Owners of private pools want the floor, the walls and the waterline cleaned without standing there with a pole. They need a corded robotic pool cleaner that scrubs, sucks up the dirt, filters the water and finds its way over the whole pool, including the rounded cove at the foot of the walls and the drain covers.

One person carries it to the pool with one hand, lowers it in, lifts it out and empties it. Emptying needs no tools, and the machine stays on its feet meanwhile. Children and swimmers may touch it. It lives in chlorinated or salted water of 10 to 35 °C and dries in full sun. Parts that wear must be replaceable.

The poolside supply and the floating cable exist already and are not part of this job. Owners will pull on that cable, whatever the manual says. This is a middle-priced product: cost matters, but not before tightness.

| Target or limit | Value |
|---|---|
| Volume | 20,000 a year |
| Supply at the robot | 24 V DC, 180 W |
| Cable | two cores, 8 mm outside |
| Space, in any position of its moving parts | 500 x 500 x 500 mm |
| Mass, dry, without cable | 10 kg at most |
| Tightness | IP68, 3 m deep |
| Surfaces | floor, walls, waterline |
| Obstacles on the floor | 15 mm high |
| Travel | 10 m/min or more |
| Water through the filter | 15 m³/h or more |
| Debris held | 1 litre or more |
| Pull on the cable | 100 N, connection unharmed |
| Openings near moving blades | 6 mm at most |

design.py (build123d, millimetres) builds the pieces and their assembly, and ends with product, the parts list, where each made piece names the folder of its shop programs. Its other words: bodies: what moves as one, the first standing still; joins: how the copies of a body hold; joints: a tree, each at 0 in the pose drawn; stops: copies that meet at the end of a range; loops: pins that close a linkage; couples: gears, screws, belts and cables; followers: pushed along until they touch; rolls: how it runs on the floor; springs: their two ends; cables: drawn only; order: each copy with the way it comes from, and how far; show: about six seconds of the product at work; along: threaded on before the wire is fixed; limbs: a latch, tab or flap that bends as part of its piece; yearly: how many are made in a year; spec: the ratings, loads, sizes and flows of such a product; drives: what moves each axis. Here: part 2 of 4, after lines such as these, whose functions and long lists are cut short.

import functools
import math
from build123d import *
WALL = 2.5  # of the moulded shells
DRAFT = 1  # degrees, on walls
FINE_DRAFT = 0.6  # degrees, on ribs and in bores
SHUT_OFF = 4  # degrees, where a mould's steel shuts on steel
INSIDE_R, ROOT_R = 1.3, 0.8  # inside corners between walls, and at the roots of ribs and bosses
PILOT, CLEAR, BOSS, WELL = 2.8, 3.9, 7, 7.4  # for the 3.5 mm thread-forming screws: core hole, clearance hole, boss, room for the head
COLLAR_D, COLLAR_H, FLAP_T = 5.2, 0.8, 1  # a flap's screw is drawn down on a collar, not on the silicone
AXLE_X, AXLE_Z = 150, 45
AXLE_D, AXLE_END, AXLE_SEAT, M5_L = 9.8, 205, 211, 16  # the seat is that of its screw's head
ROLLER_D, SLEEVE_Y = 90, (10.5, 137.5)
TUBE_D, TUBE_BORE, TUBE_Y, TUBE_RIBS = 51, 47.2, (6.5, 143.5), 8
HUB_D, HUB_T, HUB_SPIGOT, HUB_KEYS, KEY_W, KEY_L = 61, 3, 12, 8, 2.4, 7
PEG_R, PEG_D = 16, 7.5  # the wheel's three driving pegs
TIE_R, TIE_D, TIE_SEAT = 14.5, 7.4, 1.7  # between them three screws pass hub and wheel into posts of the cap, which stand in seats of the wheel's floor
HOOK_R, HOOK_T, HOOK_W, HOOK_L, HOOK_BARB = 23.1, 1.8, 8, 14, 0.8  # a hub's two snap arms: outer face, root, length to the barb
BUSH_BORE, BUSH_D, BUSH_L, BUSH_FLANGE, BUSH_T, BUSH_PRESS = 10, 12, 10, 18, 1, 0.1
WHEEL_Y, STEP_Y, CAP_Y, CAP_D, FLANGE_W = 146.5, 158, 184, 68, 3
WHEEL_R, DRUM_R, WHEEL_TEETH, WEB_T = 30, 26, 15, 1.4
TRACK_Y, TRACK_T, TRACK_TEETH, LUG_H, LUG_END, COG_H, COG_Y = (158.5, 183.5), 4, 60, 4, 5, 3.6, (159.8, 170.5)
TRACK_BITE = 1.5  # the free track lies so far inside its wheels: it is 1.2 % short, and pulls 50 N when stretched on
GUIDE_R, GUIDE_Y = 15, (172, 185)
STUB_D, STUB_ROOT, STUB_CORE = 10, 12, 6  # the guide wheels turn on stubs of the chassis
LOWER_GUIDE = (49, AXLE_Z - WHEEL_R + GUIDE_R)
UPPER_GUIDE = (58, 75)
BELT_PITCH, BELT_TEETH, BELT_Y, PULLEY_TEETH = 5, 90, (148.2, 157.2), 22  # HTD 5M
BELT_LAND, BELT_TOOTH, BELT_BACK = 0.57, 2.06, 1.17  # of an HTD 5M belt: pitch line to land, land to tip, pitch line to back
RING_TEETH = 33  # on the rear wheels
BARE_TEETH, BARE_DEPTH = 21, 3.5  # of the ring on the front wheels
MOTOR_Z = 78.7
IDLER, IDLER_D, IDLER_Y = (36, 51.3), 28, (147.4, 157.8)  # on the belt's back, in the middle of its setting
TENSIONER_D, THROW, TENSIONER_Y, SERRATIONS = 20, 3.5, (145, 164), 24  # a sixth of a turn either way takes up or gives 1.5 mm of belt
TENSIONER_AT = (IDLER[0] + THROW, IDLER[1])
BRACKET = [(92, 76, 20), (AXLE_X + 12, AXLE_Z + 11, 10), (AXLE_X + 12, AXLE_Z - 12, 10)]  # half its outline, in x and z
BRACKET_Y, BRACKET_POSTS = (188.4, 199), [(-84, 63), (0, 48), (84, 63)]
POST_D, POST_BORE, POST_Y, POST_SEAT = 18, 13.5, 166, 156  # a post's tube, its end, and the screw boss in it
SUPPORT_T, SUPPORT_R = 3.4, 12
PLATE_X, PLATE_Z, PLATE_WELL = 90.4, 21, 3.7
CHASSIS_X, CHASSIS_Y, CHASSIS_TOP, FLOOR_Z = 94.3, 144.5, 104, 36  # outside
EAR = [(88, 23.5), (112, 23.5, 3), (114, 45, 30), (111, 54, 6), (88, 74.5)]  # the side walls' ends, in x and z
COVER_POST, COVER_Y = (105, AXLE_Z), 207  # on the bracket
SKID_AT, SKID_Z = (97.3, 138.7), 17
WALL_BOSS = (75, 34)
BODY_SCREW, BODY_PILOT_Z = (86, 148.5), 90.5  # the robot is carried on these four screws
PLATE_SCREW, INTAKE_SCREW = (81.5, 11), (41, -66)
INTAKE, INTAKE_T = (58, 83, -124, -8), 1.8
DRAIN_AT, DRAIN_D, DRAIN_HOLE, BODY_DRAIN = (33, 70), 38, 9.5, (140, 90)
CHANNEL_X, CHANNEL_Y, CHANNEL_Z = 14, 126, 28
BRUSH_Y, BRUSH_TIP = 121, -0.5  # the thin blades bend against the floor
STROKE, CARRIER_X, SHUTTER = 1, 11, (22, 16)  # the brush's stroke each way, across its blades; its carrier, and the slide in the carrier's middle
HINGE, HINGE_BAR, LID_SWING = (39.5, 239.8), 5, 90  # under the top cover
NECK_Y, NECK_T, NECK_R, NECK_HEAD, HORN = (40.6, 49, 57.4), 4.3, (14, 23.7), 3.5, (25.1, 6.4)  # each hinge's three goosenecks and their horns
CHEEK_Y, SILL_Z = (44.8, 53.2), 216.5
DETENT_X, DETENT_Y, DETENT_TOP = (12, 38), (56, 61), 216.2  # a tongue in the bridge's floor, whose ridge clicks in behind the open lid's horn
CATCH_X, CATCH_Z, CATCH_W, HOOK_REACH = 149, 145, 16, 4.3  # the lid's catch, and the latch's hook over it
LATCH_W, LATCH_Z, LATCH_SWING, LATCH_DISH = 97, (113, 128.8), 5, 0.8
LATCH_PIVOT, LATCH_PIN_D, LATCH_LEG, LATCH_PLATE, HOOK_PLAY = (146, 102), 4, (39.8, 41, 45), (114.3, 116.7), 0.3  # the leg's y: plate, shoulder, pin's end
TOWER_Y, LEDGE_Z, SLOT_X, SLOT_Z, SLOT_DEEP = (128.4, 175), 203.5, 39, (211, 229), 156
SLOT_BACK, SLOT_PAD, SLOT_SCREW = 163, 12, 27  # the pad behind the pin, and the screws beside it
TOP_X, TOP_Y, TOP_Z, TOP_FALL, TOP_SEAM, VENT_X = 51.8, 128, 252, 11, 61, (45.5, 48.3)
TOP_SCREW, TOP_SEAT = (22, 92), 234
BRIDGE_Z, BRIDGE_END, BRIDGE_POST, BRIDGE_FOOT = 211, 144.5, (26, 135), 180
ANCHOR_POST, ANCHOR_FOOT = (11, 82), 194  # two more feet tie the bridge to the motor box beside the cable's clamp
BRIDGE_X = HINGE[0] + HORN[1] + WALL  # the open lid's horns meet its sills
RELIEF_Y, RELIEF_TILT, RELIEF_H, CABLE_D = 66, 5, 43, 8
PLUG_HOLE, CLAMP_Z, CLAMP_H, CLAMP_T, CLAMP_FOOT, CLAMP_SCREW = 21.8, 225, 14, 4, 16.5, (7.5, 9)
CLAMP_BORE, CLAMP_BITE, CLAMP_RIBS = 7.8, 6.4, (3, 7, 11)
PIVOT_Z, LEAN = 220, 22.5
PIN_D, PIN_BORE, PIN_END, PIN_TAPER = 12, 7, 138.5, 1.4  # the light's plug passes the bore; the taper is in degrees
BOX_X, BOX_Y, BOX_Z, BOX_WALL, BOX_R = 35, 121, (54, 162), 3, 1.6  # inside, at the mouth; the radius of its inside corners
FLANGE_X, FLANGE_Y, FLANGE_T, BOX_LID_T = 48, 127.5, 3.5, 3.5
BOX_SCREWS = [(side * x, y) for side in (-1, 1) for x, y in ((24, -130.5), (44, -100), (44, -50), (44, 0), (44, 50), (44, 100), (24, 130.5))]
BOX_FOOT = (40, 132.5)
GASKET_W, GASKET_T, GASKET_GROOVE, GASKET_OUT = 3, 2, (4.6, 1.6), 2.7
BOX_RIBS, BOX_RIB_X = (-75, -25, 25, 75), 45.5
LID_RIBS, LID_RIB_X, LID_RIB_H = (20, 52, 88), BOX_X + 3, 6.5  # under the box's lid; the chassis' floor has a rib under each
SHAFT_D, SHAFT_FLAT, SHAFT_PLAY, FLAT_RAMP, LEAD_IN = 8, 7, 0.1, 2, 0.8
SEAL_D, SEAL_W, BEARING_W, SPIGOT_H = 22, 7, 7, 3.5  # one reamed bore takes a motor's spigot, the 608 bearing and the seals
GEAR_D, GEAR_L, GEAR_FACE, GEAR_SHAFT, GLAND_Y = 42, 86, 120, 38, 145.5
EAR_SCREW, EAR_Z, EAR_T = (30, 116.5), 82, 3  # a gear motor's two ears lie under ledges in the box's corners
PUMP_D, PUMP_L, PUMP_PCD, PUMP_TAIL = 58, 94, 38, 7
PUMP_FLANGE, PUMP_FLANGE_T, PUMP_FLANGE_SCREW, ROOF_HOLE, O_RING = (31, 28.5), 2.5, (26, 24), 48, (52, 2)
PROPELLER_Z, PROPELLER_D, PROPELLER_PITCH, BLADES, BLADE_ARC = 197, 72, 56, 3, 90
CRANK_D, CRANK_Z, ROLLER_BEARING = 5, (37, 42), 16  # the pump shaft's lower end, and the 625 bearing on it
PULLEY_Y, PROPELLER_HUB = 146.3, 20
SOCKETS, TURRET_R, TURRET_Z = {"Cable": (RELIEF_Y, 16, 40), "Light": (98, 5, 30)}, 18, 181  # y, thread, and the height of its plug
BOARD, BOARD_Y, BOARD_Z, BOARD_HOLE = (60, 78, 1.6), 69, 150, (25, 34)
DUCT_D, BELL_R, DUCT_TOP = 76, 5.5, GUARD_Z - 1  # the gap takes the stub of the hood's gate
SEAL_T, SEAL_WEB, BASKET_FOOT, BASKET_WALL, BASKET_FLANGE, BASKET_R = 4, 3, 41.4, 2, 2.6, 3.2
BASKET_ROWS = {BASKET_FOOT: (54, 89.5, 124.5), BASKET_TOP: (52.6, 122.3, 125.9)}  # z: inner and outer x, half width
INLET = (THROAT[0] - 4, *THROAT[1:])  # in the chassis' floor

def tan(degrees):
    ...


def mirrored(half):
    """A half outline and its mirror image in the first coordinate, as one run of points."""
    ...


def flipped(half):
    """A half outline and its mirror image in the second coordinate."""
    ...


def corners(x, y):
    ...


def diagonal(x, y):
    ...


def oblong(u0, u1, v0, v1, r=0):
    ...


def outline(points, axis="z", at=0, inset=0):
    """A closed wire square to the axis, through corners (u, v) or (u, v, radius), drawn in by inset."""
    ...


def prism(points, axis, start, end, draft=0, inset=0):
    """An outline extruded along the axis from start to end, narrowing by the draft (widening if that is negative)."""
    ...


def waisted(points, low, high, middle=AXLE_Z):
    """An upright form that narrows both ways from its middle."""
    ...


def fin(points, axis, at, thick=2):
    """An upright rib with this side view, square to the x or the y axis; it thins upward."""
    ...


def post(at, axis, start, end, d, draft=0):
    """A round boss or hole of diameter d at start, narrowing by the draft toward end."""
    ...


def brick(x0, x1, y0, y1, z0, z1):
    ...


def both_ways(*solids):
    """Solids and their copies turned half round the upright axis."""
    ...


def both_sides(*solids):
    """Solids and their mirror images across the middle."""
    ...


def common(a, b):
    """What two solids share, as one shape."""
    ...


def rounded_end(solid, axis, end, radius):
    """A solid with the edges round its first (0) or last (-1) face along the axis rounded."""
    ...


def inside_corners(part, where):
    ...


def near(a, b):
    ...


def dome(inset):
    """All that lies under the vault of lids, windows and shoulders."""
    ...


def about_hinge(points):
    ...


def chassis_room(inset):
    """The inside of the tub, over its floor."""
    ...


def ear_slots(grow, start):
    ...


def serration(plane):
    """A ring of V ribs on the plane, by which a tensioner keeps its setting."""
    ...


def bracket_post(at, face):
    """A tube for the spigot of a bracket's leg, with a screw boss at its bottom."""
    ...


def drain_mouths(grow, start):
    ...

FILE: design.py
def make_chassis():
    floor, seat, face = FLOOR_Z + WALL, PLATE_Z + WALL, CHASSIS_Y - 1.5
    ends = lambda *spots: [(s * x, z) for x, z in spots for s in (-1, 1)]
    with BuildPart() as chassis:
        add(waisted(oblong(-CHASSIS_X, CHASSIS_X, -CHASSIS_Y, CHASSIS_Y, 3), PLATE_Z + 0.5, CHASSIS_TOP))
        add(both_sides(common(waisted(oblong(-120, 120, CHASSIS_Y - 3, CHASSIS_Y), seat, 75), prism(mirrored(EAR), "y", 130, 150))))
        skirt = prism(oblong(-PLATE_X - 0.4, PLATE_X + 0.4, -CHASSIS_Y + 3.5, CHASSIS_Y - 3.5, 2), "z", FLOOR_Z, 15, -FINE_DRAFT)
        add([rounded_end(chassis_room(0), Axis.Z, 0, INSIDE_R), rounded_end(skirt, Axis.Z, -1, INSIDE_R),
             *both_sides(brick(-120, 120, SKID_AT[1] - 13.5, 150, 15, seat))], mode=Mode.SUBTRACT)
        # A fork at each end stands on the axle, between the rollers
        fork = [(CHASSIS_X - 2, 27), (AXLE_X + SUPPORT_R, AXLE_Z - SUPPORT_R, 9), (AXLE_X + SUPPORT_R, AXLE_Z + SUPPORT_R, 9), (CHASSIS_X - 2, 72)]
        r = AXLE_D / 2 + 0.1
        notch = prism([(AXLE_X - r, AXLE_Z + r, r - 0.15), (AXLE_X + r, AXLE_Z + r, r - 0.15), (AXLE_X + r + 0.5, 20), (AXLE_X - r - 0.5, 20)], "y", -5, 5)
        add(both_ways(common(waisted(oblong(80, 175, -SUPPORT_T / 2, SUPPORT_T / 2), 20, 80), prism(fork, "y", -5, 5)).cut(notch)))
        fillet(inside_corners(chassis.part, lambda p: CHASSIS_X - 1 < abs(p.X) < CHASSIS_X + 1 and abs(p.Y) < SUPPORT_T), INSIDE_R)
        # On the side walls: stubs for guide wheels and tensioner, posts for the bracket, bosses for the body, the drain's frame and two rings
        shoulder, tip, stubs, foot = GUIDE_Y[0] - 0.4, GUIDE_Y[1], ends(LOWER_GUIDE, UPPER_GUIDE), TENSIONER_Y[0]
        outside = [s for at in stubs for s in (post(at, "y", shoulder, face, STUB_ROOT, -FINE_DRAFT), post(at, "y", shoulder, tip - 0.8, STUB_D, FINE_DRAFT),
                                               post(at, "y", tip - 1, tip, STUB_D - 0.4, 25))]
        lugs = [prism(oblong(x - 3.4, x + 3.4, BODY_PILOT_Z - 1.5, CHASSIS_TOP + 2, 1), "y", y + 3.4, face, -DRAFT) for x, y in mirrored([BODY_SCREW])]
        add(both_sides(*outside, *[bracket_post(at, face) for at in BRACKET_POSTS], *[lug.cut(brick(-99, 99, 140, 160, CHASSIS_TOP, 110)) for lug in lugs]))
        fillet(inside_corners(chassis.part, lambda p: face < abs(p.Y) < CHASSIS_Y + 0.1), INSIDE_R)
        outside = [post(TENSIONER_AT, "y", TENSIONER_Y[1] - 0.6, face, BOSS, -FINE_DRAFT), post(TENSIONER_AT, "y", foot, face, 13),
                   *serration(Plane((TENSIONER_AT[0], foot, TENSIONER_AT[1]), x_dir=(1, 0, 0), z_dir=(0, 1, 0))),
                   post(TENSIONER_AT, "y", IDLER_Y[0] - 0.3, face, 24, -DRAFT).cut(post(TENSIONER_AT, "y", face - 1, 150, 20, -DRAFT))]
        outside += [post(at, "y", CHASSIS_Y + WALL, face, 11, -DRAFT).cut(post(at, "y", CHASSIS_Y, 150, 6.5, -DRAFT)) for at in ends(WALL_BOSS)]
        outside.append(prism(oblong(-33, 33, 25, 38, 4), "y", CHASSIS_Y + WALL, face, -DRAFT).cut(prism(oblong(-31, 31, 27, 36, 2), "y", CHASSIS_Y, 150, -DRAFT)))
        add(both_sides(*outside))
        holes = [rounded_end(post(at, "y", tip + 1, CHASSIS_Y, STUB_CORE, FINE_DRAFT), Axis.Y, 0, INSIDE_R) for at in stubs]
        holes += [post(at, "y", CHASSIS_Y, 175, PILOT) for at in (*BRACKET_POSTS, TENSIONER_AT)]
        holes += [post((s * BODY_SCREW[0], BODY_SCREW[1]), "z", BODY_PILOT_Z, 110, PILOT) for s in (-1, 1)]
        r = SEAL_BOSS / 2 + 0.3
        holes.append(prism(mirrored([(r, MOTOR_Z - r, r - 0.3), (r + 0.7, 110)]), "y", 138, 150))  # notch for the motor's seal boss
        add(both_sides(*holes, *ear_slots(0, 139), *drain_mouths(0, 139)), mode=Mode.SUBTRACT)
        # Under the floor: bosses for plate, intakes and skids, and the brush carrier's guides
        add([post(at, "z", seat + PLATE_WELL, FLOOR_Z + 1, BOSS, -DRAFT) for at in diagonal(*PLATE_SCREW)])
        add([post(at, "z", seat + 1, FLOOR_Z + 1, BOSS, -DRAFT) for at in diagonal(*INTAKE_SCREW)])
        add([post(at, "z", seat, AXLE_Z, BOSS, -FINE_DRAFT) for at in corners(*SKID_AT)])
        guide = oblong(CARRIER_X + STROKE + 0.5, SHUTTER[0] + STROKE, SHUTTER[1] + 0.15, SHUTTER[1] + 2.5)
        add(both_ways(*both_sides(prism(guide, "z", FLOOR_Z + 1, CARRIER_Z + 0.3, FINE_DRAFT))))
        # On the floor: posts for the motor unit, bosses for the drain flaps, ramps that lead the baskets to their seats
        add([post(at, "z", BOX_Z[0], floor - 1, BOSS, -DRAFT) for at in corners(*BOX_FOOT)])
        add(both_ways(post(DRAIN_AT, "z", floor + 10.5, floor - 1, BOSS, -DRAFT), post(DRAIN_AT, "z", FLOOR_Z - COLLAR_H, floor, COLLAR_D)))
        bosses = [*diagonal(*PLATE_SCREW), *diagonal(*INTAKE_SCREW), *corners(*BOX_FOOT), *diagonal(*DRAIN_AT)]
        fillet(inside_corners(chassis.part, lambda p: any(abs(2 * math.dist((p.X, p.Y), at) - BOSS) < 1 for at in bosses)), INSIDE_R)
        # Ribs prop the floor on the motor unit against the pump's suction
        add(both_ways(*[prism(oblong(-LID_RIB_X, LID_RIB_X, y - 1, y + 1), "z", floor - 1, BOX_LID_Z - LID_RIB_H, FINE_DRAFT) for y in LID_RIBS]))
        fillet(inside_corners(chassis.part, lambda p: near(p.Z, floor) and any(abs(abs(p.Y) - y) < 1.5 for y in LID_RIBS) and abs(p.X) < 1), ROOT_R)
        x0, x1, y = BASKET_ROWS[BASKET_FOOT]
        ramp = lambda at, way: [(at + way * u, floor + z) for u, z in ((0.3, -1), (0.4, 7), (3.9, 13), (4.9, 13), (5.1, -1))]
        add(both_ways(*both_sides(*[fin(ramp(x0, -1), "y", at) for at in (35, 110)], *[fin(ramp(y, 1), "x", at) for at in (x0 + 9, x1 - 9)])))
        holes = [post(at, "z", 15, floor - 1, PILOT) for at in diagonal(*PLATE_SCREW) + diagonal(*INTAKE_SCREW)]
        holes += [post(at, "z", 15, AXLE_Z - 2, PILOT) for at in corners(*SKID_AT)]
        holes += [post(at, "z", floor, 60, PILOT) for at in corners(*BOX_FOOT)] + [post(at, "z", 30, 60, PILOT) for at in diagonal(*DRAIN_AT)]
        add(holes, mode=Mode.SUBTRACT)
        with BuildSketch(Plane.XY.offset(FLOOR_Z)):  # the inlets, the drains and the hole for the brush's yoke
            for s in (-1, 1):
                with Locations((s * sum(INLET[:2]) / 2, s * sum(INLET[2:]) / 2)):
                    RectangleRounded(INLET[1] - INLET[0], INLET[3] - INLET[2], 2)
            with Locations(*diagonal(*DRAIN_AT)), PolarLocations(DRAIN_D / 2 - 7.5, 6):
                Circle(DRAIN_HOLE / 2)
            RectangleRounded(2 * (YOKE[0] + WALL + STROKE) + 1, 2 * (YOKE[1] + 2) + 1, 1)
        extrude(amount=WALL, mode=Mode.SUBTRACT)
    return chassis.part


def channel_form(inset):
    return prism(oblong(-CHANNEL_X, CHANNEL_X, -CHANNEL_Y, CHANNEL_Y, 3), "z", PLATE_Z - 1 - inset, CHANNEL_Z - inset, 12, inset)


def make_bottom_plate():
    top = PLATE_Z + WALL
    with BuildPart() as plate:
        add(prism(oblong(-PLATE_X, PLATE_X, -CHASSIS_Y, CHASSIS_Y, 2), "z", PLATE_Z, top))
        add([rounded_end(channel_form(-WALL), Axis.Z, -1, INSIDE_R + 1.5).cut(brick(-30, 30, -150, 150, 10, top - 1)),
             *[post(at, "z", top + PLATE_WELL, top - 1, 16.2, -3) for at in diagonal(*PLATE_SCREW)]])
        with BuildSketch(Plane.XY.offset(top)):  # ribs
            with GridLocations(2 * 50, 1, 2, 1):
                Rectangle(1.6, 2 * CHANNEL_Y)
        extrude(amount=6, taper=DRAFT)
        fillet(inside_corners(plate.part, lambda p: near(p.Z, top) and abs(p.X) < 30), INSIDE_R)
        fillet(inside_corners(plate.part, lambda p: near(p.Z, top) and 30 < abs(p.X) < 60), ROOT_R)
        add([rounded_end(channel_form(0), Axis.Z, -1, INSIDE_R), *[post(at, "z", PLATE_Z + PLATE_WELL, PLATE_Z - 1, 12, -3) for at in diagonal(*PLATE_SCREW)]], mode=Mode.SUBTRACT)
        holes = [prism(oblong(-7.5, 7.5, -BRUSH_Y - 2.2, BRUSH_Y + 2.2, 1), "z", 15, 40)]
        holes += both_ways(prism(oblong(*INTAKE, 2), "z", 15, 40, inset=-2.4), post(INTAKE_SCREW, "z", 15, 40, WELL + 4.6), post(PLATE_SCREW, "z", 15, 40, CLEAR))
        add(holes, mode=Mode.SUBTRACT)
        with BuildSketch(Plane.XY.offset(PLATE_Z)):  # a sunken arc round each intake's tab
            for turn, at in zip((0, 180), diagonal(*INTAKE_SCREW)):
                with Locations(Pos(*at) * Rot(0, 0, turn)):
                    SlotArc(CenterArc((0, 0), 13, 95, 170, mode=Mode.PRIVATE), 1.6)
        extrude(amount=0.4, mode=Mode.SUBTRACT)
    return plate.part


def make_intake():
    """A sleeve with a flange and a tab; it reaches through the bottom plate to the chassis' floor."""
    (x0, x1, y0, y1), (sx, sy), low = INTAKE, INTAKE_SCREW, PLATE_Z - INTAKE_T
    with BuildPart() as intake:
        add(prism([(x0 - 4.5, y0 - 5, 3), (x1 + 4.5, y0 - 5, 3), (x1 + 4.5, y1 + 5, 3), (x0 - 4.5, y1 + 5, 3), (x0 - 4.5, sy + 24, 3), (sx - 12, sy, 7),
                   (x0 - 4.5, sy - 24, 3)], "z", low, PLATE_Z))
        add([prism(oblong(*INTAKE, 2), "z", PLATE_Z - 1, FLOOR_Z - 0.3, DRAFT, -2), post(INTAKE_SCREW, "z", PLATE_Z - 1, PLATE_Z + WALL + 1, WELL + 4, DRAFT)])
        add([prism(oblong(*INTAKE, 2), "z", low, FLOOR_Z, DRAFT), post(INTAKE_SCREW, "z", PLATE_Z + 1.5, low - 1, WELL, -DRAFT), post(INTAKE_SCREW, "z", low, 30, CLEAR)],
            mode=Mode.SUBTRACT)
        add([prism([(sx + 7, sy + s * 1.2), (x0 - 4, sy + s * 1.2), (x0 - 4, sy + s * 17), (sx + 7, sy + s * 10)], "z", low - 1, PLATE_Z + 1) for s in (-1, 1)],
            mode=Mode.SUBTRACT)
    return intake.part


def make_skid():
    """Guards a corner of the chassis beside the track."""
    high = PLATE_Z + WALL - SKID_Z
    with BuildPart() as skid:
        add(prism(oblong(-6.2, 12, -13, 13, 2), "z", high, 0, 3))
        add(prism(oblong(-6.2, 12, -13, 13, 2), "z", high + 1, 2, 3, 1.8), mode=Mode.SUBTRACT)
        add(post((0, 0), "z", 1, high, WELL + 3.8, DRAFT))
        add([post((0, 0), "z", high - WALL, -1, WELL, -DRAFT), post((0, 0), "z", -1, 9, CLEAR), prism(oblong(6.6, 9.2, -2, 2), "z", -1, 3)], mode=Mode.SUBTRACT)
    return skid.part


def make_drain_flap():
    with BuildPart() as flap:
        with BuildSketch():
            Circle(DRAIN_D / 2)
            Circle(COLLAR_D / 2 + 0.1, mode=Mode.SUBTRACT)
        extrude(amount=FLAP_T)
    return flap.part


CARRIER_Z = CHANNEL_Z + WALL + 0.2
BRUSH_PEGS = [(0, y) for y in (-105, -65, -25, 25, 65, 105)]
BRUSH_BLADE = [(3.6, CARRIER_Z), (3.7, CHANNEL_Z - 3), (6.6, BRUSH_TIP), (5.6, BRUSH_TIP), (1.9, CHANNEL_Z - 3), (1.2, CHANNEL_Z)]
BRUSH_END = [(BRUSH_Y, CARRIER_Z + 1), (BRUSH_Y - 0.5, PLATE_Z + 3), (BRUSH_Y - 11.5, BRUSH_TIP - 1)]
YOKE = (ROLLER_BEARING / 2 + 0.05, ROLLER_BEARING / 2 + STROKE + 0.6)  # inside, each way


def make_brush_carrier():
    """Slides to and fro on the bottom plate."""
    top, rim, (sx, sy), (x, y) = CARRIER_Z + WALL, FLOOR_Z - 0.3, SHUTTER, YOKE
    with BuildPart() as carrier:
        add([prism(oblong(-CARRIER_X, CARRIER_X, -CHANNEL_Y, CHANNEL_Y, 2), "z", CARRIER_Z, rim, DRAFT), prism(oblong(-sx, sx, -sy, sy, 1), "z", CARRIER_Z, rim, FINE_DRAFT)])
        pockets = [oblong(2 - CARRIER_X, CARRIER_X - 2, sy, CHANNEL_Y - 2, 1), oblong(x + WALL + 1.5, sx - 2, 2 - sy, sy - 2, 1), oblong(-x - 2, x + 2, y + 2.4, sy - 2, 0.5)]
        add(both_ways(*[prism(pocket, "z", rim + 1, top, DRAFT) for pocket in pockets]), mode=Mode.SUBTRACT)
        fillet(inside_corners(carrier.part, lambda p: near(p.Z, top) and (abs(p.X) > x + WALL + 1 or abs(p.Y) > sy - 1)), ROOT_R)
        add(prism(oblong(-x - WALL, x + WALL, -y - 2, y + 2, 1), "z", top - 1, CRANK_Z[1], FINE_DRAFT))
        add([prism(oblong(-x, x, -y, y, 1), "z", top, 45, -FINE_DRAFT, 0.04), prism(oblong(-x, x, -y, y, 1), "z", CRANK_Z[1] - LEAD_IN, 45, -30),
             *[post(at, "z", 25, 40, 4) for at in BRUSH_PEGS]], mode=Mode.SUBTRACT)
        fillet(inside_corners(carrier.part, lambda p: near(p.Z, top) and abs(p.Y) < y + 1), ROOT_R)
    return carrier.part


def make_brush():
    """Two splayed blades, buttoned to the carrier."""
    with BuildPart() as brush:
        add(prism(mirrored(BRUSH_BLADE), "y", -BRUSH_Y, BRUSH_Y))
        add(prism(mirrored(BRUSH_END), "x", -9, 9), mode=Mode.INTERSECT)
        for at in BRUSH_PEGS:
            add([post(at, "z", CARRIER_Z - 0.5, CARRIER_Z + WALL, 3.9), post(at, "z", CARRIER_Z + WALL, CARRIER_Z + WALL + 2, 4.8, 20)])
    return brush.part


# Running gear


class Loop:
    """The line of a belt, anticlockwise round wheels (x, z, radius), from where it leaves the first; a wheel on its back has a negative radius."""

    def __init__(self, wheels):
        self.runs, self.length, normals = [], 0, []
        for (x0, z0, r0), (x1, z1, r1) in zip(wheels, wheels[1:] + wheels[:1]):
            normals.append(math.atan2(z1 - z0, x1 - x0) - math.acos((r0 - r1) / math.hypot(x1 - x0, z1 - z0)))
        for k, normal in enumerate(normals):
            (x0, z0, r0), wheel = wheels[k], wheels[(k + 1) % len(wheels)]
            straight = math.sqrt((wheel[0] - x0) ** 2 + (wheel[1] - z0) ** 2 - (wheel[2] - r0) ** 2)
            wrap = (normals[(k + 1) % len(wheels)] - normal) % math.copysign(math.tau, wheel[2])
            self.runs.append((self.length, straight, wheel, normal, wrap))
            self.length += straight + wheel[2] * wrap

    def point(self, s, out=0):
        """The point at s along the line, and out from it."""
        s %= self.length
        start, straight, (x, z, r), normal, _ = [run for run in self.runs if run[0] <= s][-1]
        short, angle = max(start + straight - s, 0), normal + max(s - start - straight, 0) / r
        return x + (r + out) * math.cos(angle) + short * math.sin(angle), z + (r + out) * math.sin(angle) - short * math.cos(angle)

    def wire(self, out):
        edges = []
        for start, straight, wheel, _, wrap in self.runs:
            a, b, c, d = (self.point(start + s, out) for s in (0, straight, straight + wheel[2] * wrap / 2, straight + wheel[2] * wrap))
            edges += [Edge.make_line(a, b), Edge.make_three_point_arc(b, c, d)]
        return Wire(edges)

    def angle(self, run, first, pitch):
        """The angle, on that run's wheel, of a tooth of the row that starts at s = first."""
        start, straight, wheel, normal, _ = self.runs[run]
        return math.degrees(normal + (first - start - straight) % pitch / wheel[2])


TRACK_OUT = TRACK_T / 2 - TRACK_BITE
TRACK_LINE = Loop([(-AXLE_X, AXLE_Z, WHEEL_R + TRACK_OUT), (AXLE_X, AXLE_Z, WHEEL_R + TRACK_OUT), *[(s * UPPER_GUIDE[0], UPPER_GUIDE[1], GUIDE_R + TRACK_OUT) for s in (1, -1)]])
TRACK_PITCH = TRACK_LINE.length / TRACK_TEETH
RING_R, PULLEY_R = (teeth * BELT_PITCH / math.tau for teeth in (RING_TEETH, PULLEY_TEETH))
BELT_LINE = Loop([(0, MOTOR_Z, PULLEY_R), (*IDLER, -IDLER_D / 2 - BELT_BACK), (AXLE_X, AXLE_Z, RING_R)])
WHEEL_ANGLE = TRACK_LINE.angle(0, AXLE_X, TRACK_PITCH) + 3 * (math.degrees(TRACK_PITCH / (WHEEL_R + TRACK_OUT)) - 360 / WHEEL_TEETH)  # a gap of the rear wheel takes a cog here
BELT_FIRST = sum(BELT_LINE.runs[1][:2]) + RING_R * (math.radians(WHEEL_ANGLE) - BELT_LINE.runs[1][3])
PULLEY_ANGLE = BELT_LINE.angle(2, BELT_FIRST, BELT_PITCH)


def make_track():
    """Lugs with sloping ends outside; cogs inside on the inner half, and a plain band for the guide wheels."""
    width, half, spots = TRACK_Y[1] - TRACK_Y[0], TRACK_T / 2, [AXLE_X + k * TRACK_PITCH for k in range(TRACK_TEETH)]
    tooth = lambda s, sizes, z: Wire.make_polygon([(*TRACK_LINE.point(s + along, out), z) for along, out in mirrored(sizes)])
    lug = lambda s, high, z: tooth(s, [(2.2, half - 0.4), (2.2 - (high + 0.4) * tan(14), half + high)], z)
    with BuildPart() as track:
        with BuildSketch():
            add(Face(TRACK_LINE.wire(half), [TRACK_LINE.wire(-half)]))
        extrude(amount=width, dir=(0, 0, 1))
        lugs = [Solid.make_loft([lug(s, 1, 0), lug(s, LUG_H, LUG_END), lug(s, LUG_H, width - LUG_END), lug(s, 1, width)], ruled=True) for s in spots]
        cogs = [Solid.extrude(Face(tooth(s, [(3.6, -half + 0.7), (3.2, -half - COG_H)], TRACK_Y[1] - COG_Y[1])), (0, 0, COG_Y[1] - COG_Y[0])) for s in spots]
        add(lugs + cogs)
    return track.part


def toothed(teeth, shape):
    """An outline with a gap on +x; shape gives half a pitch as (share of the pitch, radius), from the gap outward."""
    run = [*[(-a, r) for a, r in shape[::-1] if a], *shape]
    return [(r * math.cos((k + a) * math.tau / teeth), r * math.sin((k + a) * math.tau / teeth)) for k in range(teeth) for a, r in run]


def pulley_outline(teeth):
    """Grooves for an HTD 5M belt."""
    r = teeth * BELT_PITCH / math.tau - BELT_LAND
    return toothed(teeth, [(across * teeth / (math.tau * (r - deep)), r - deep) for across, deep in ((0.6, 2.2), (1.4, 1.45), (1.8, 0))])


PEGS, TIES = ([tuple(spot.position)[:2] for spot in PolarLocations(r, 3, start).local_locations] for r, start in ((PEG_R, 0), (TIE_R, 60)))
TIE_L = CAP_Y - WHEEL_Y - TIE_SEAT


def wheel_form(ring):
    """The track's wheel, with a toothed ring beside it and three pegs that drive the roller. The web between them keeps the track's cogs on."""
    step, end, root = STEP_Y - WHEEL_Y, CAP_Y - WHEEL_Y - 0.3, min(math.hypot(*p) for p in ring)
    with BuildPart() as wheel:
        add(prism(toothed(WHEEL_TEETH, [(0.12, DRUM_R), (0.345, DRUM_R), (0.38, WHEEL_R)]), "z", step + WEB_T, end, FINE_DRAFT, -0.1))
        add([post((0, 0), "z", step, step + WEB_T, 2 * WHEEL_R + 0.3), prism(ring, "z", step, 0, FINE_DRAFT)])
        add([post((0, 0), "z", end, step + 2.2, 2 * DRUM_R - 4.8, DRAFT), post((0, 0), "z", step + 3, WALL, 2 * (root - 2.2), DRAFT),
             post((0, 0), "z", -1, BUSH_T + 0.1, BUSH_FLANGE + 1), post((0, 0), "z", -1, 5, BUSH_D + 1)], mode=Mode.SUBTRACT)
        fillet(inside_corners(wheel.part, lambda p: near(p.Z, WALL) or near(p.Z, step + 2.2)), ROOT_R + 0.2)
        chamfer(wheel.faces().sort_by(Axis.Z)[-1].inner_wires()[0].edges(), 0.5)
        add([post(at, "z", 0.5, -6, PEG_D, FINE_DRAFT) for at in PEGS])
        add([post(at, "z", WALL + 0.5, -7, PEG_D - 4.2, -FINE_DRAFT) for at in PEGS], mode=Mode.SUBTRACT)
        add([s for at in TIES for s in (post(at, "z", TIE_SEAT, WALL + 0.1, TIE_D + 0.2, -20), post(at, "z", -1, WALL, CLEAR + 0.4))], mode=Mode.SUBTRACT)
        chamfer([e for e in wheel.edges().group_by(Axis.Z)[0] if e.radius > 3], 0.5)
    return wheel.part


def make_drive_wheel():
    return wheel_form(pulley_outline(RING_TEETH))


def make_wheel():
    r = RING_R - BELT_LAND
    return wheel_form(toothed(BARE_TEETH, [(0.13, r - BARE_DEPTH), (0.3, r - 2.3), (0.37, r)]))


BUSH_SEAT_L = BUSH_L - BUSH_T


def bush_seat(start, end):
    """The run of a profile through a bush's seat, which is tightest in its middle."""
    waist = (BUSH_D - BUSH_PRESS) / 2
    mouth = waist + BUSH_SEAT_L / 2 * tan(FINE_DRAFT)
    return [(mouth, start), (waist, (start + end) / 2), (mouth, end)]


def make_wheel_cap():
    """The wheel's outer flange, which carries a bush; the screws in its three posts clamp the wheel to the roller's hub."""
    spigot = 2 * DRUM_R - 5.5
    with BuildPart() as cap:
        with BuildSketch(Plane.XZ):
            Polygon(*bush_seat(FLANGE_W - BUSH_SEAT_L, FLANGE_W), (CAP_D / 2 - 1, FLANGE_W), (CAP_D / 2, FLANGE_W - 1), (CAP_D / 2, 0), (spigot / 2, 0),
                    (spigot / 2 - 0.1, -5.5), (spigot / 2 - 0.6, -6), (spigot / 2 - 2, -6),
                    (spigot / 2 - 2.1, 0), (BUSH_D / 2 + 2.2, 0), (BUSH_D / 2 + 2.1, FLANGE_W - BUSH_SEAT_L), align=None)
        revolve(axis=Axis.Z)
        add([post(at, "z", -TIE_L, 1, TIE_D, -FINE_DRAFT) for at in TIES])
        fillet(inside_corners(cap.part, lambda p: near(p.Z, 0) and math.hypot(p.X, p.Y) < spigot / 2 - 1), ROOT_R + 0.2)
        fillet(inside_corners(cap.part, lambda p: near(p.Z, 0)), INSIDE_R)
        add([s for at in TIES for s in (post(at, "z", 10 - TIE_L, FLANGE_W + 1, 4, -FINE_DRAFT), post(at, "z", -TIE_L, 11 - TIE_L, PILOT + 0.1, FINE_DRAFT))], mode=Mode.SUBTRACT)
    return cap.part


def hook_taper(out=0):
    """A hub's snap arm narrows toward its barb, as the steel that forms the barb does."""
    return prism(oblong(-HOOK_W / 2, HOOK_W / 2, 15, HOOK_R + 3.2), "z", HUB_T, HUB_T + HOOK_L + 4, SHUT_OFF, -out)


def hook_window():
    """All that lies under a barb, and through the flange."""
    under = prism([(HOOK_R - 0.2, -1), (HOOK_R, HUB_T + HOOK_L), (HOOK_R + 4, HUB_T + HOOK_L), (HOOK_R + 4, -1)], "x", -HOOK_W, HOOK_W)
    return common(under, prism(oblong(-HOOK_W / 2, HOOK_W / 2, 15, HOOK_R + 3.2), "z", -1, HUB_T + HOOK_L + 1, SHUT_OFF, -0.03 - (HUB_T + 1) * tan(SHUT_OFF)))


def make_roller_hub():
    """Is keyed into each end of a roller tube, where two arms snap into its windows, and carries a bush."""
    spigot, end = TUBE_BORE / 2 - 0.05, HUB_T + HUB_SPIGOT
    with BuildPart() as hub:
        with BuildSketch(Plane.XZ):
            Polygon(*bush_seat(BUSH_SEAT_L, 0), (HUB_D / 2, 0), (HUB_D / 2 - 0.03, HUB_T - 0.6), (HUB_D / 2 - 0.7, HUB_T), (spigot, HUB_T), (spigot - 0.2, end - 0.8),
                    (spigot - 0.8, end), (spigot - 2.1, end),
                    (spigot - 2.25, HUB_T), (BUSH_D / 2 + 2.2, HUB_T), (BUSH_D / 2 + 2.1, BUSH_SEAT_L), align=None)
        revolve(axis=Axis.Z)
        fillet(inside_corners(hub.part, lambda p: near(p.Z, HUB_T) and math.hypot(p.X, p.Y) < spigot - 1), INSIDE_R)
        add(both_ways(prism(oblong(-HOOK_W / 2 - 1.5, HOOK_W / 2 + 1.5, 18, 26), "z", HUB_T, end + 1, -DRAFT)), mode=Mode.SUBTRACT)
        barb, back = HUB_T + HOOK_L, HOOK_R - HOOK_T
        arm = [(back - 1.6, HUB_T - 0.3), (back - 0.3, HUB_T + 1, 2), (back, barb + 3), (HOOK_R - 0.4, barb + 3), (HOOK_R + HOOK_BARB, barb + 0.6), (HOOK_R + HOOK_BARB, HUB_T - 0.3)]
        add(both_ways(common(prism(arm, "x", -HOOK_W, HOOK_W), hook_taper())))
        add(both_ways(hook_window()), mode=Mode.SUBTRACT)
        with BuildSketch(Plane.XY.offset(HUB_T)):
            with PolarLocations(TUBE_BORE / 2 + 0.4, HUB_KEYS, 180 / TUBE_RIBS):
                Rectangle(3, KEY_W)
        extrude(amount=KEY_L, taper=FINE_DRAFT)
        with BuildSketch():
            with PolarLocations(PEG_R, 3):  # three radial slots centre the wheel by its pegs; in the inner hub they drain the tube
                SlotOverall(PEG_D + 1.1, PEG_D + 0.1)
            with Locations(*TIES):
                Circle(CLEAR / 2 + 0.2)
        extrude(amount=HUB_T + 0.3, mode=Mode.SUBTRACT)
    return hub.part


TUBE_HALF = (TUBE_Y[1] - TUBE_Y[0]) / 2


def tube_cone(d, way):
    """Half of the tube's outside (1) or bore (-1), with more draft where the hub sits."""
    seat = HOOK_L + 7
    return post((0, 0), "z", -TUBE_HALF, seat - TUBE_HALF, d, -way * DRAFT).fuse(post((0, 0), "z", seat - TUBE_HALF, 0, d + 2 * way * seat * tan(DRAFT), -way * FINE_DRAFT))


def tube_window():
    """For a hub's barb, under the sleeve, where a screwdriver frees it.."""
    return prism(oblong(-HOOK_W / 2, HOOK_W / 2, HOOK_L - 0.2 - TUBE_HALF, HOOK_L + 3.8 - TUBE_HALF), "y", HOOK_R - 1, 40, -DRAFT)


def make_roller_tube():
    with BuildPart() as tube:
        add(tube_cone(TUBE_D, 1))
        rib = prism(oblong(TUBE_D / 2 - 0.6, TUBE_D / 2 + 2, -0.7, 0.7), "z", -TUBE_HALF, 0, -FINE_DRAFT)
        add([rib.rotate(Axis.Z, k * 360 / TUBE_RIBS) for k in range(TUBE_RIBS)])
        add(tube_cone(TUBE_BORE, -1), mode=Mode.SUBTRACT)
        with BuildSketch(Plane.XY.offset(-TUBE_HALF)):  # notches for the hub's keys
            with PolarLocations(TUBE_BORE / 2 + 1, HUB_KEYS, 180 / TUBE_RIBS):
                Rectangle(6, KEY_W + 0.2)
        extrude(amount=KEY_L + 0.4, taper=FINE_DRAFT, mode=Mode.SUBTRACT)
        add(both_ways(tube_window()), mode=Mode.SUBTRACT)
        mirror(about=Plane.XY)
    return tube.part


def make_sleeve():
    with BuildPart() as sleeve:
        with BuildSketch():
            Circle(ROLLER_D / 2)
            Circle(TUBE_D / 2 + 0.5, mode=Mode.SUBTRACT)
        extrude(amount=SLEEVE_Y[1] - SLEEVE_Y[0])
    return sleeve.part


AXLE_THREAD, AXLE_TAPPED, AXLE_DRILLED, AXLE_CHAMFER = 5, 12, 16, 0.8


def make_axle():
    core = AXLE_THREAD / 2 - 0.4
    with BuildPart() as axle:
        with BuildSketch(Plane.XZ):
            Polygon((0, 0), (AXLE_D / 2, 0), (AXLE_D / 2, AXLE_END - AXLE_CHAMFER), (AXLE_D / 2 - AXLE_CHAMFER, AXLE_END), (AXLE_THREAD / 2, AXLE_END),
                    (AXLE_THREAD / 2, AXLE_END - AXLE_TAPPED), (core, AXLE_END - AXLE_TAPPED), (core, AXLE_END - AXLE_DRILLED),
                    (0, AXLE_END - AXLE_DRILLED - core * tan(20)), align=None)
        revolve(axis=Axis.Z)
        mirror(about=Plane.XY)
    return axle.part


def make_guide_wheel():
    width, bore = GUIDE_Y[1] - GUIDE_Y[0], STUB_D / 2 + 0.1
    with BuildPart() as wheel:
        with BuildSketch(Plane.XZ):
            Polygon((bore + 0.06, 0.5), (bore + 0.5, 0), (bore + 2.1, 0), (bore + 2.25, width - WALL), (GUIDE_R - 2.35, width - WALL), (GUIDE_R - 2.2, 0), (GUIDE_R, 0),
                    (GUIDE_R - 0.14, width - 0.8), (GUIDE_R - 0.9, width), (bore + 0.07, width), (bore, width / 2), align=None)
        revolve(axis=Axis.Z)
        fillet(inside_corners(wheel.part, lambda p: near(p.Z, width - WALL)), INSIDE_R)
    return wheel.part


def make_idler():
    """A plain ring on the belt's back.."""
    width, bore, r = IDLER_Y[1] - IDLER_Y[0], TENSIONER_D / 2 + 0.2, IDLER_D / 2
    with BuildPart() as idler:
        with BuildSketch(Plane.XZ):
            Polygon((bore + 0.05, 0.4), (bore + 0.45, 0), (r - 0.06, 0), (r, width / 2), (r - 0.06, width), (bore + 0.45, width), (bore + 0.05, width - 0.4), (bore, width / 2),
                    align=None)
        revolve(axis=Axis.Z)
    return idler.part


def make_tensioner():
    """The idler's eccentric: it is turned by its hexagon until the belt is taut, and its screw then clamps it on the chassis' serration.."""
    high, start, flange = (y - TENSIONER_Y[0] for y in (TENSIONER_Y[1], IDLER_Y[0], IDLER_Y[1] + 0.2))
    middle = (-THROW, 0)
    with BuildPart() as tensioner:
        add([post(middle, "z", flange, start, TENSIONER_D + 0.1, FINE_DRAFT), post(middle, "z", flange, flange + 2, TENSIONER_D + 4)])
        add(common(post(middle, "z", start, flange, TENSIONER_D - 4, FINE_DRAFT), prism(oblong(-15, -2.5, -10, 10), "z", start, flange, FINE_DRAFT)), mode=Mode.SUBTRACT)
        add(post((0, 0), "z", 0, flange + 1, TENSIONER_D - 2 * THROW - 0.5, -FINE_DRAFT))
        with BuildSketch(Plane.XY.offset(flange + 2)):
            RegularPolygon(6.5, 6, major_radius=False)
        extrude(amount=high - flange - 2, taper=FINE_DRAFT)
        add([post((0, 0), "z", high, -1, BOSS + 0.2, -FINE_DRAFT), *serration(Plane.XY)], mode=Mode.SUBTRACT)
    return tensioner.part

def make_side_bracket():
    """Holds both axles' ends."""
    (face, rim), plan, axles = BRACKET_Y, mirrored(BRACKET), mirrored([(AXLE_X, AXLE_Z)])
    back, bosses = face + WALL, mirrored([COVER_POST])
    with BuildPart() as bracket:
        add(prism(plan, "y", face, rim, DRAFT))
        add(prism(plan, "y", back, rim + 1, -DRAFT, 2.4), mode=Mode.SUBTRACT)
        ribs = [oblong(s * x - 1, s * x + 1, 20, 90) for s in (-1, 1) for x in (22, 66, COVER_POST[0], AXLE_X)]
        ribs += [oblong(s * COVER_POST[0], s * 170, AXLE_Z - 1, AXLE_Z + 1) for s in (-1, 1)]
        add([common(prism(rib, "y", back - 1, rim, FINE_DRAFT), prism(plan, "y", face, rim, inset=1)) for rib in ribs])
        fillet(inside_corners(bracket.part, lambda p: True), INSIDE_R - 0.1)
        add([post(at, "y", face, AXLE_END + 3, AXLE_D + 5.6, FINE_DRAFT) for at in axles] + [post(at, "y", COVER_Y, back - 1, BOSS, -FINE_DRAFT) for at in bosses])
        add([s for at in BRACKET_POSTS for s in (post(at, "y", POST_Y, face + 1, POST_D, -FINE_DRAFT), post(at, "y", POST_Y + 1, POST_SEAT + LEAD_IN, POST_BORE - 0.1, FINE_DRAFT),
                                                 post(at, "y", POST_SEAT + 1, POST_SEAT, POST_BORE - 0.4, 30))])
        fillet(inside_corners(bracket.part, lambda p: near(p.Y, face)), INSIDE_R)
        keepers = mirrored([(LOWER_GUIDE[0], LOWER_GUIDE[1] + 9), (UPPER_GUIDE[0], UPPER_GUIDE[1] - 9)])
        add([prism(oblong(x - 5, x + 5, z - 1, z + 1), "y", face + 1, GUIDE_Y[1] + 0.4, DRAFT) for x, z in keepers])
        holes = [s for at in BRACKET_POSTS for s in (post(at, "y", POST_Y + WALL, rim + 1, POST_BORE - 0.3, -FINE_DRAFT),
                                                     post(at, "y", POST_SEAT + WALL, rim, WELL + 0.4, -FINE_DRAFT), post(at, "y", POST_SEAT - 1, face, CLEAR + 0.4))]
        holes += [s for at in axles for s in (post(at, "y", AXLE_END, face - 1, AXLE_D + 0.06, -FINE_DRAFT), post(at, "y", face + LEAD_IN, face - 1, AXLE_D + 0.3, -35),
                                              post(at, "y", AXLE_END - 1, 215, 5.5))]
        holes += [post(at, "y", back + 1, 215, PILOT) for at in bosses] + [post(at, "y", face - 1, back + 1, 12) for at in mirrored([TENSIONER_AT])]
        add(holes, mode=Mode.SUBTRACT)
        fillet(inside_corners(bracket.part, lambda p: near(p.Y, POST_Y + WALL)), INSIDE_R)
    return bracket.part


def flatted(start, end, play, draft=0):
    """The section of an 8 mm motor shaft with its flat, on +x."""
    return post((0, 0), "z", start, end, SHAFT_D + play, draft).cut(prism(oblong(SHAFT_FLAT - SHAFT_D / 2 + play / 2, 9, -9, 9), "z", start, end, -draft))


PULLEY_W, PULLEY_FLANGE, PULLEY_POCKET = GEAR_FACE + GEAR_SHAFT - PULLEY_Y, 1.7, (SHAFT_D / 2 + WALL, PULLEY_R - 5.5)


def make_motor_pulley():
    """Its outer face is at z = 0.."""
    with BuildPart() as pulley:
        add([post((0, 0), "z", PULLEY_W - PULLEY_FLANGE, PULLEY_W, 2 * PULLEY_R + 5), prism(pulley_outline(PULLEY_TEETH), "z", 0, PULLEY_W - PULLEY_FLANGE)])
        with BuildSketch():
            Circle(PULLEY_POCKET[1])
            Circle(PULLEY_POCKET[0], mode=Mode.SUBTRACT)
        extrude(amount=PULLEY_W - 3, mode=Mode.SUBTRACT)
        add(flatted(0, PULLEY_W, SHAFT_PLAY), mode=Mode.SUBTRACT)
    return pulley.part


# Motor unit

PUMP_SCREWS = corners(*[PUMP_PCD / math.sqrt(8)] * 2)
BOARD_SCREWS = [(x, BOARD_Y + y) for x, y in corners(*BOARD_HOLE)]
BOX_TOP, BOX_LID_Z, PUMP_FACE = BOX_Z[1] + BOX_WALL, BOX_Z[0] - BOX_LID_T, BOX_Z[1] - PUMP_FLANGE_T
SEAL_BOSS, SEAL_PAIR, O_RING_GROOVE = SEAL_D + 6, 2 * SEAL_W + 0.2, (2.7, 1.5)
BEARING_Y, TOP_SEAL_Z = GEAR_FACE + SPIGOT_H, PUMP_FACE + SPIGOT_H
PUMP_FOOT = PUMP_FACE - PUMP_L - PUMP_TAIL
LID_BOSS = (PUMP_FOOT - SEAL_PAIR - LEAD_IN, PUMP_FOOT + 5)
FLANGE_BOSS = SPIGOT_H + SEAL_PAIR + LEAD_IN


def seal_seat(at, axis, mouth, end):
    """A bore for seals, reamed right through, with a lead-in at its mouth."""
    return [post(at, axis, mouth, end, SEAL_D), post(at, axis, mouth, mouth + math.copysign(2 * LEAD_IN, end - mouth), SEAL_D + 2 * LEAD_IN, 45)]


def box_room(inset, start=BOX_Z[0]):
    """Its corners are set in over the gear motors' ears, so that their screws end in blind bosses."""
    x, y, ledge = EAR_SCREW[0] - 5, EAR_SCREW[1] - 5, EAR_Z - inset
    storey = lambda plan, low, high: prism(plan, "z", low, high, DRAFT, inset + (low - BOX_Z[0]) * tan(DRAFT))
    upper = storey(mirrored(flipped([(x, BOX_Y, 4), (x, y, 5), (BOX_X, y, 4)])), ledge, BOX_Z[1] - inset)
    return storey(oblong(-BOX_X, BOX_X, -BOX_Y, BOX_Y, 5), start, ledge).fuse(rounded_end(upper, Axis.Z, -1, BOX_R - inset))


def turret_form(inset, start):
    """Lifts the sockets through the hood."""
    (y0, *_), (y1, *_) = SOCKETS.values()
    turret = prism(oblong(-TURRET_R, TURRET_R, y0 - TURRET_R, y1 + TURRET_R - 2, TURRET_R - 2), "z", TURRET_Z - inset, start, -DRAFT, inset)
    return rounded_end(turret, Axis.Z, -1, BOX_R + BOX_WALL - inset)


def o_ring_groove(grow):
    (width, deep), d = O_RING_GROOVE, O_RING[0] + 2 * O_RING[1] + 0.2
    return post((0, 0), "z", BOX_Z[1] - 1, BOX_Z[1] + deep + grow, d + 2 * grow).cut(post((0, 0), "z", BOX_Z[1] - 1, BOX_TOP, d - 2 * (width + grow)))


def make_motor_box():
    """Dry inside, and no screw passes its walls. It is open below, has a seal boss at each end, and the pump's flange shuts the hole in its roof."""
    low, flange = BOX_Z[0], BOX_Z[0] + FLANGE_T
    (ex, _), fy = BOX_SCREWS[-1], BOX_FOOT[1]
    with BuildPart() as box:
        add(box_room(-BOX_WALL))
        rim = mirrored(flipped([(ex - 4.5, FLANGE_Y), (ex - 4.5, fy + 4.5, 3), (FLANGE_X, fy + 4.5, 5)]))
        add([prism(rim, "z", low, flange, DRAFT), turret_form(0, BOX_TOP - 1), *both_sides(post((0, MOTOR_Z), "y", BOX_Y + 1, GLAND_Y, SEAL_BOSS, FINE_DRAFT))])
        fillet(inside_corners(box.part, lambda p: near(p.Z, flange) or near(p.Z, BOX_TOP) or abs(p.X) < SEAL_BOSS / 2 + 1), BOX_R)
        rib = [(BOX_X - 2, flange - 1), (BOX_RIB_X + 1.5, flange - 1), (BOX_RIB_X, 142), (BOX_X + 3.5, BOX_Z[1] - 5), (BOX_X - 2, BOX_Z[1] - 4)]  # against the water's pressure
        add(both_ways(*[fin(rib, "y", y, 3.6) for y in BOX_RIBS]))
        fillet(inside_corners(box.part, lambda p: abs(p.X) > BOX_X and any(0.5 < abs(p.Y - y) < 2 for y in BOX_RIBS)), ROOT_R + 0.4)
        add([post((0, 0), "z", BOX_TOP - 1, BOX_TOP + 1.2, ROOF_HOLE + 11), *[post(at, "z", flange - 1, flange + 8.5, BOSS, DRAFT) for at in BOX_SCREWS]])
        blind = [(at, EAR_Z) for at in corners(*EAR_SCREW)] + [(at, BOX_Z[1]) for at in corners(*PUMP_FLANGE_SCREW)]
        add([post(at, "z", z + 13.5, z + 1, BOSS, -DRAFT) for at, z in blind])
        add([post(at, "z", ANCHOR_FOOT, TURRET_Z - 2, BOSS, -DRAFT) for at in mirrored([ANCHOR_POST])])
        fillet(inside_corners(box.part, lambda p: p.Z > TURRET_Z - 1), ROOT_R)
        add([box_room(0, low - 1), turret_form(BOX_WALL, BOX_Z[1] - 1)], mode=Mode.SUBTRACT)
        add([post(at, "z", BOARD_Z, BOX_Z[1] + 1, BOSS, -DRAFT) for at in BOARD_SCREWS])
        holes = [*both_sides(*seal_seat((0, MOTOR_Z), "y", GLAND_Y, GEAR_FACE - 1)), post((0, 0), "z", BOX_Z[1] - 0.1, 170, ROOF_HOLE, -DRAFT), o_ring_groove(0)]
        holes += [post((0, y), "z", TURRET_Z - 5, TURRET_Z + 1, d + 0.2) for y, d, _ in SOCKETS.values()]
        holes += [post(at, "z", low - 1, flange + 6.8, PILOT) for at in BOX_SCREWS] + [post(at, "z", low - 1, 60, CLEAR) for at in corners(*BOX_FOOT)]
        holes += [post(at, "z", 140, BOX_Z[1] + 0.3, PILOT) for at in BOARD_SCREWS] + [post(at, "z", z - 1, z + 11.3, PILOT) for at, z in blind]
        holes += [post(at, "z", TURRET_Z + 1, ANCHOR_FOOT + 1, PILOT) for at in mirrored([ANCHOR_POST])]
        add(holes, mode=Mode.SUBTRACT)
    return box.part


def make_pump_flange():
    """Carries the pump motor and its upper seals in one bore, and passes the motor's heat to the water."""
    x, y = PUMP_FLANGE
    with BuildPart() as flange:
        add([prism(oblong(-x, x, -y, y, 4.5), "z", 0, PUMP_FLANGE_T), post((0, 0), "z", 1, FLANGE_BOSS, SEAL_D + 5.4, FINE_DRAFT)])
        add([*seal_seat((0, 0), "z", FLANGE_BOSS, -1), *[post(at, "z", -1, 4, 4.3) for at in PUMP_SCREWS],
             *[post(at, "z", -1, 4, CLEAR) for at in corners(*PUMP_FLANGE_SCREW)]], mode=Mode.SUBTRACT)
    return flange.part


def gasket_ring(width):
    """A ring along the inner edge of the box's sealing face."""
    line = oblong(-BOX_X - GASKET_OUT, BOX_X + GASKET_OUT, -BOX_Y - GASKET_OUT, BOX_Y + GASKET_OUT, 5 + GASKET_OUT)
    return Face(outline(line, inset=-width / 2), [outline(line, inset=width / 2)])


def make_box_lid():
    top, lip, (ex, ey) = BOX_Z[0], oblong(-BOX_X, BOX_X, -BOX_Y, BOX_Y, 5), BOX_SCREWS[-1]
    with BuildPart() as lid:
        rim = mirrored(flipped([(ex - 4.5, FLANGE_Y), (ex - 4.5, ey + 4.5, 3), (ex + 4.5, ey + 4.5, 3), (ex + 9, FLANGE_Y), (FLANGE_X, FLANGE_Y, 8)]))
        add(prism(rim, "z", top, BOX_LID_Z, DRAFT))
        with BuildSketch(Plane.XY.offset(top)):
            add(gasket_ring(GASKET_GROOVE[0]))
        extrude(amount=GASKET_GROOVE[1], dir=(0, 0, -1), mode=Mode.SUBTRACT)
        add(prism(lip, "z", top - 1, top + 3, 3, 0.2).cut(prism(lip, "z", top, top + 4, -3, 2.4)))  # sets the lid in the box
        add([post((0, 0), "z", top - 1, end, SEAL_BOSS, DRAFT) for end in LID_BOSS])  # the pump motor's tail and its lower seals share this bore
        saddle = fin(mirrored([(15, top - 1), (13, top + 9)]), "y", GEAR_FACE - 62, 2.6).cut(post((0, MOTOR_Z), "y", 40, 80, GEAR_D - 0.2))
        add(both_ways(saddle, *[prism(oblong(-LID_RIB_X, LID_RIB_X, y - 1.3, y + 1.3), "z", BOX_LID_Z + 1, BOX_LID_Z - LID_RIB_H, DRAFT) for y in LID_RIBS]))
        add([*seal_seat((0, 0), "z", LID_BOSS[0], LID_BOSS[1] + 1), *[post(at, "z", 45, 60, CLEAR) for at in BOX_SCREWS]], mode=Mode.SUBTRACT)
    return lid.part


def make_gasket():
    with BuildPart() as gasket:
        with BuildSketch():
            add(gasket_ring(GASKET_W))
        extrude(amount=GASKET_T, dir=(0, 0, 1))
    return gasket.part


def blade_z(angle):
    """Height of a blade's middle over the hub's foot; it falls toward the leading edge."""
    return PROPELLER_HUB / 2 - PROPELLER_PITCH * angle / 360


def make_propeller():
    def section(angle):
        z, tip = blade_z(angle), PROPELLER_D / 2 - 5 * (2 * angle / BLADE_ARC) ** 4
        return Rot(0, 0, angle) * Wire.make_polygon([(5.5, 0, z - 1.5), (tip, 0, z - 0.8), (tip, 0, z + 0.8), (5.5, 0, z + 1.5)])

    with BuildPart() as propeller:
        add([post((0, 0), "z", PROPELLER_HUB / 2, end, SHAFT_D + 6, FINE_DRAFT) for end in (0, PROPELLER_HUB)])
        blade = Solid.make_loft([section(BLADE_ARC * (k / 8 - 0.5)) for k in range(9)])
        add([blade.rotate(Axis.Z, k * 360 / BLADES) for k in range(BLADES)])
        add([flatted(PROPELLER_HUB / 2, end, 0.04, -FINE_DRAFT) for end in (0, PROPELLER_HUB)], mode=Mode.SUBTRACT)
    return propeller.part


def make_board():
    with BuildPart() as board:
        with BuildSketch():
            RectangleRounded(BOARD[0], BOARD[1], 2)
            with Locations(*corners(*BOARD_HOLE)):
                Circle(CLEAR / 2, mode=Mode.SUBTRACT)
        extrude(amount=BOARD[2])
    return board.part


# Under the top but for the latch's face and the strain relief

BRIDGE_FEET = [(at, BRIDGE_FOOT) for at in corners(*BRIDGE_POST)] + [(at, ANCHOR_FOOT) for at in mirrored([ANCHOR_POST])]


def bridge_form(inset):
    plan = mirrored(flipped([(35.5, BRIDGE_END, 3), (35.5, TOP_Y - 2, 3), (BRIDGE_X, TOP_Y - 2, 3)]))
    return prism(plan, "z", BRIDGE_Z + inset, 260, -DRAFT, inset)


def make_bridge():
    """The tray under the top cover: it carries shoulders, handle, lids and the cable's clamp."""
    floor, back, r = BRIDGE_Z + WALL, SLOT_DEEP - WALL, HINGE_BAR / 2 + 0.2
    screws, feet = mirrored([(SLOT_SCREW, PIVOT_Z)]), mirrored([(CLAMP_FOOT, RELIEF_Y)])
    with BuildPart() as bridge:
        add(bridge_form(0))
        add(dome(1.3), mode=Mode.INTERSECT)
        add(both_sides(post((0, PIVOT_Z), "y", SLOT_BACK - WALL - 0.2, BRIDGE_END - 2, PIN_D + 4.8, -FINE_DRAFT),
                       *[post(at, "y", back, BRIDGE_END - 1, BOSS, -FINE_DRAFT) for at in screws]))
        fillet(inside_corners(bridge.part, lambda p: abs(p.X) > PIN_D), INSIDE_R)
        fillet(inside_corners(bridge.part, lambda p: abs(p.X) < PIN_D), ROOT_R)
        # Webs between these bosses take the handle's push against its stops
        webs = [oblong(-SLOT_SCREW, SLOT_SCREW, PIVOT_Z - 1, PIVOT_Z + 1), *[oblong(x - 1, x + 1, BRIDGE_Z + 0.6, z + 6) for x, z in screws]]
        add(both_sides(*[prism(web, "y", back - 1, BRIDGE_END - 1, -FINE_DRAFT) for web in webs]))
        fillet(inside_corners(bridge.part, lambda p: BRIDGE_END + 2 < abs(p.Y) < back - 2), ROOT_R)
        add(rounded_end(bridge_form(WALL), Axis.Z, 0, INSIDE_R), mode=Mode.SUBTRACT)
        # Each hinge passes over a sill; two cheeks between its goosenecks take its bar
        add(both_ways(*both_sides(prism(oblong(40, 55, NECK_Y[0] - 2.6, NECK_Y[-1] + 2.6), "z", SILL_Z, 250, -DRAFT))), mode=Mode.SUBTRACT)
        notch = [(-11, 3.4, 2), (-r - 0.3, 3.4), (-r, -r, r - 0.1), (r + 3, -r, 1), (r + 3.1, -0.6), (8, -2.4)]
        cheek = [(14, 222, 6), *about_hinge(notch), (BRIDGE_X - 0.5, floor - 1)]
        section = prism(mirrored([(2.8, floor - 1.5), (2.8, floor), (1.8, floor, ROOT_R), (1.4, 250)]), "x", -60, 60)
        add(both_sides(*[Pos(0, y, 0) * common(prism(mirrored(cheek), "y", -3, 3), section) for y in CHEEK_Y]))
        add([post(at, "z", z, floor - 1, WELL + 3.8, -DRAFT) for at, z in BRIDGE_FEET])
        add([post(at, "z", TOP_SEAT, floor - 1, BOSS, -DRAFT) for at in corners(*TOP_SCREW)] + [post(at, "z", CLAMP_Z, floor - 1, BOSS, -DRAFT) for at in feet])
        fillet(inside_corners(bridge.part, lambda p: (near(p.Z, floor) or near(p.Z, BRIDGE_Z)) and abs(p.Y) > NECK_Y[-1]), INSIDE_R)
        holes = [post(at, "z", z + WALL, floor + 1, WELL, -DRAFT) for at, z in BRIDGE_FEET]
        holes += [post(at, "z", z - 10, z + 10, CLEAR) for at, z in BRIDGE_FEET]
        holes += [post(at, "z", floor + 1, 250, PILOT) for at in corners(*TOP_SCREW) + feet]
        holes += [post((0, 0), "z", 200, 220, DUCT_D + 6.4), *[post((0, y), "z", 200, 220, d + PLUG_HOLE - 16) for y, d, _ in SOCKETS.values()]]
        holes += both_sides(post((0, PIVOT_Z), "y", SLOT_BACK + 1, BRIDGE_END - 5, PIN_D + 0.3, PIN_TAPER), *[post(at, "y", BRIDGE_END - 4, 170, PILOT) for at in screws])
        add(holes, mode=Mode.SUBTRACT)
        # Two sprung tongues hold each lid open
        (root, tip), (y0, y1), crest = DETENT_X, DETENT_Y, HINGE[0] - NECK_HEAD - 1.5
        slit = brick(root, tip + 1, y0 - 0.85, y1 + 1, BRIDGE_Z - 1, floor + 1).cut(brick(root - 1, tip, y0, y1, 200, 220))
        ridge = [(crest - 6, floor - 0.3), (crest - 0.5, DETENT_TOP), (crest, DETENT_TOP), (crest + DETENT_TOP - floor + 0.3, floor - 0.3)]
        add(both_ways(*both_sides(slit)), mode=Mode.SUBTRACT)
        add(both_ways(*both_sides(fin(ridge, "y", y0 + 1.8, 3.2))))
    return bridge.part


def make_cable_clamp():
    """One of two halves, which are screwed together on the cable and then down on the bridge; three ribs bite 0.8 into its jacket."""
    (y, z), end = CLAMP_SCREW, CLAMP_FOOT + 4.5
    with BuildPart() as half:
        add([prism(oblong(-y - 4.5, y + 4.5, 0, CLAMP_H, 2), "x", 0, 3), prism(oblong(-5.9, 5.9, 0, CLAMP_T), "x", 0, end, FINE_DRAFT),
             post((-y, z), "x", 0, 11.5, BOSS, DRAFT), common(post((0, 0), "z", 0, CLAMP_H, CLAMP_BORE + 3.6), prism(oblong(-4, 4, 0, CLAMP_H), "x", 0, 9, 2))])
        slot = prism(flipped([(CLAMP_FOOT - CLEAR / 2, -CLEAR / 2, 1.9), (end + 1, -CLEAR / 2 - 0.15)]), "z", -1, 6)
        ribs = [(d / 2, at + u) for at in CLAMP_RIBS for d, u in ((CLAMP_BORE, -0.9), (CLAMP_BITE, -0.3), (CLAMP_BITE, 0.3), (CLAMP_BORE, 0.9))]
        with BuildSketch(Plane.XZ):
            Polygon((0, -1), (CLAMP_BORE / 2, -1), *ribs, (CLAMP_BORE / 2, CLAMP_H + 1), (0, CLAMP_H + 1), align=None)
        revolve(axis=Axis.Z, mode=Mode.SUBTRACT)
        add([post((y, z), "x", -1, 5, CLEAR), post((-y, z), "x", -1, 13, PILOT), slot], mode=Mode.SUBTRACT)
    return half.part


LATCH_FACE = [(161.2, LATCH_Z[0]), (164.6, LATCH_Z[1])]


def hook_width(out=0):
    """The hook's arm widens toward its root, as the steel that forms its underside does."""
    return prism(oblong(130, 160, -CATCH_W / 2 - 1, CATCH_W / 2 + 1), "z", sum(LATCH_PLATE) / 2, 160, SHUT_OFF, -out)
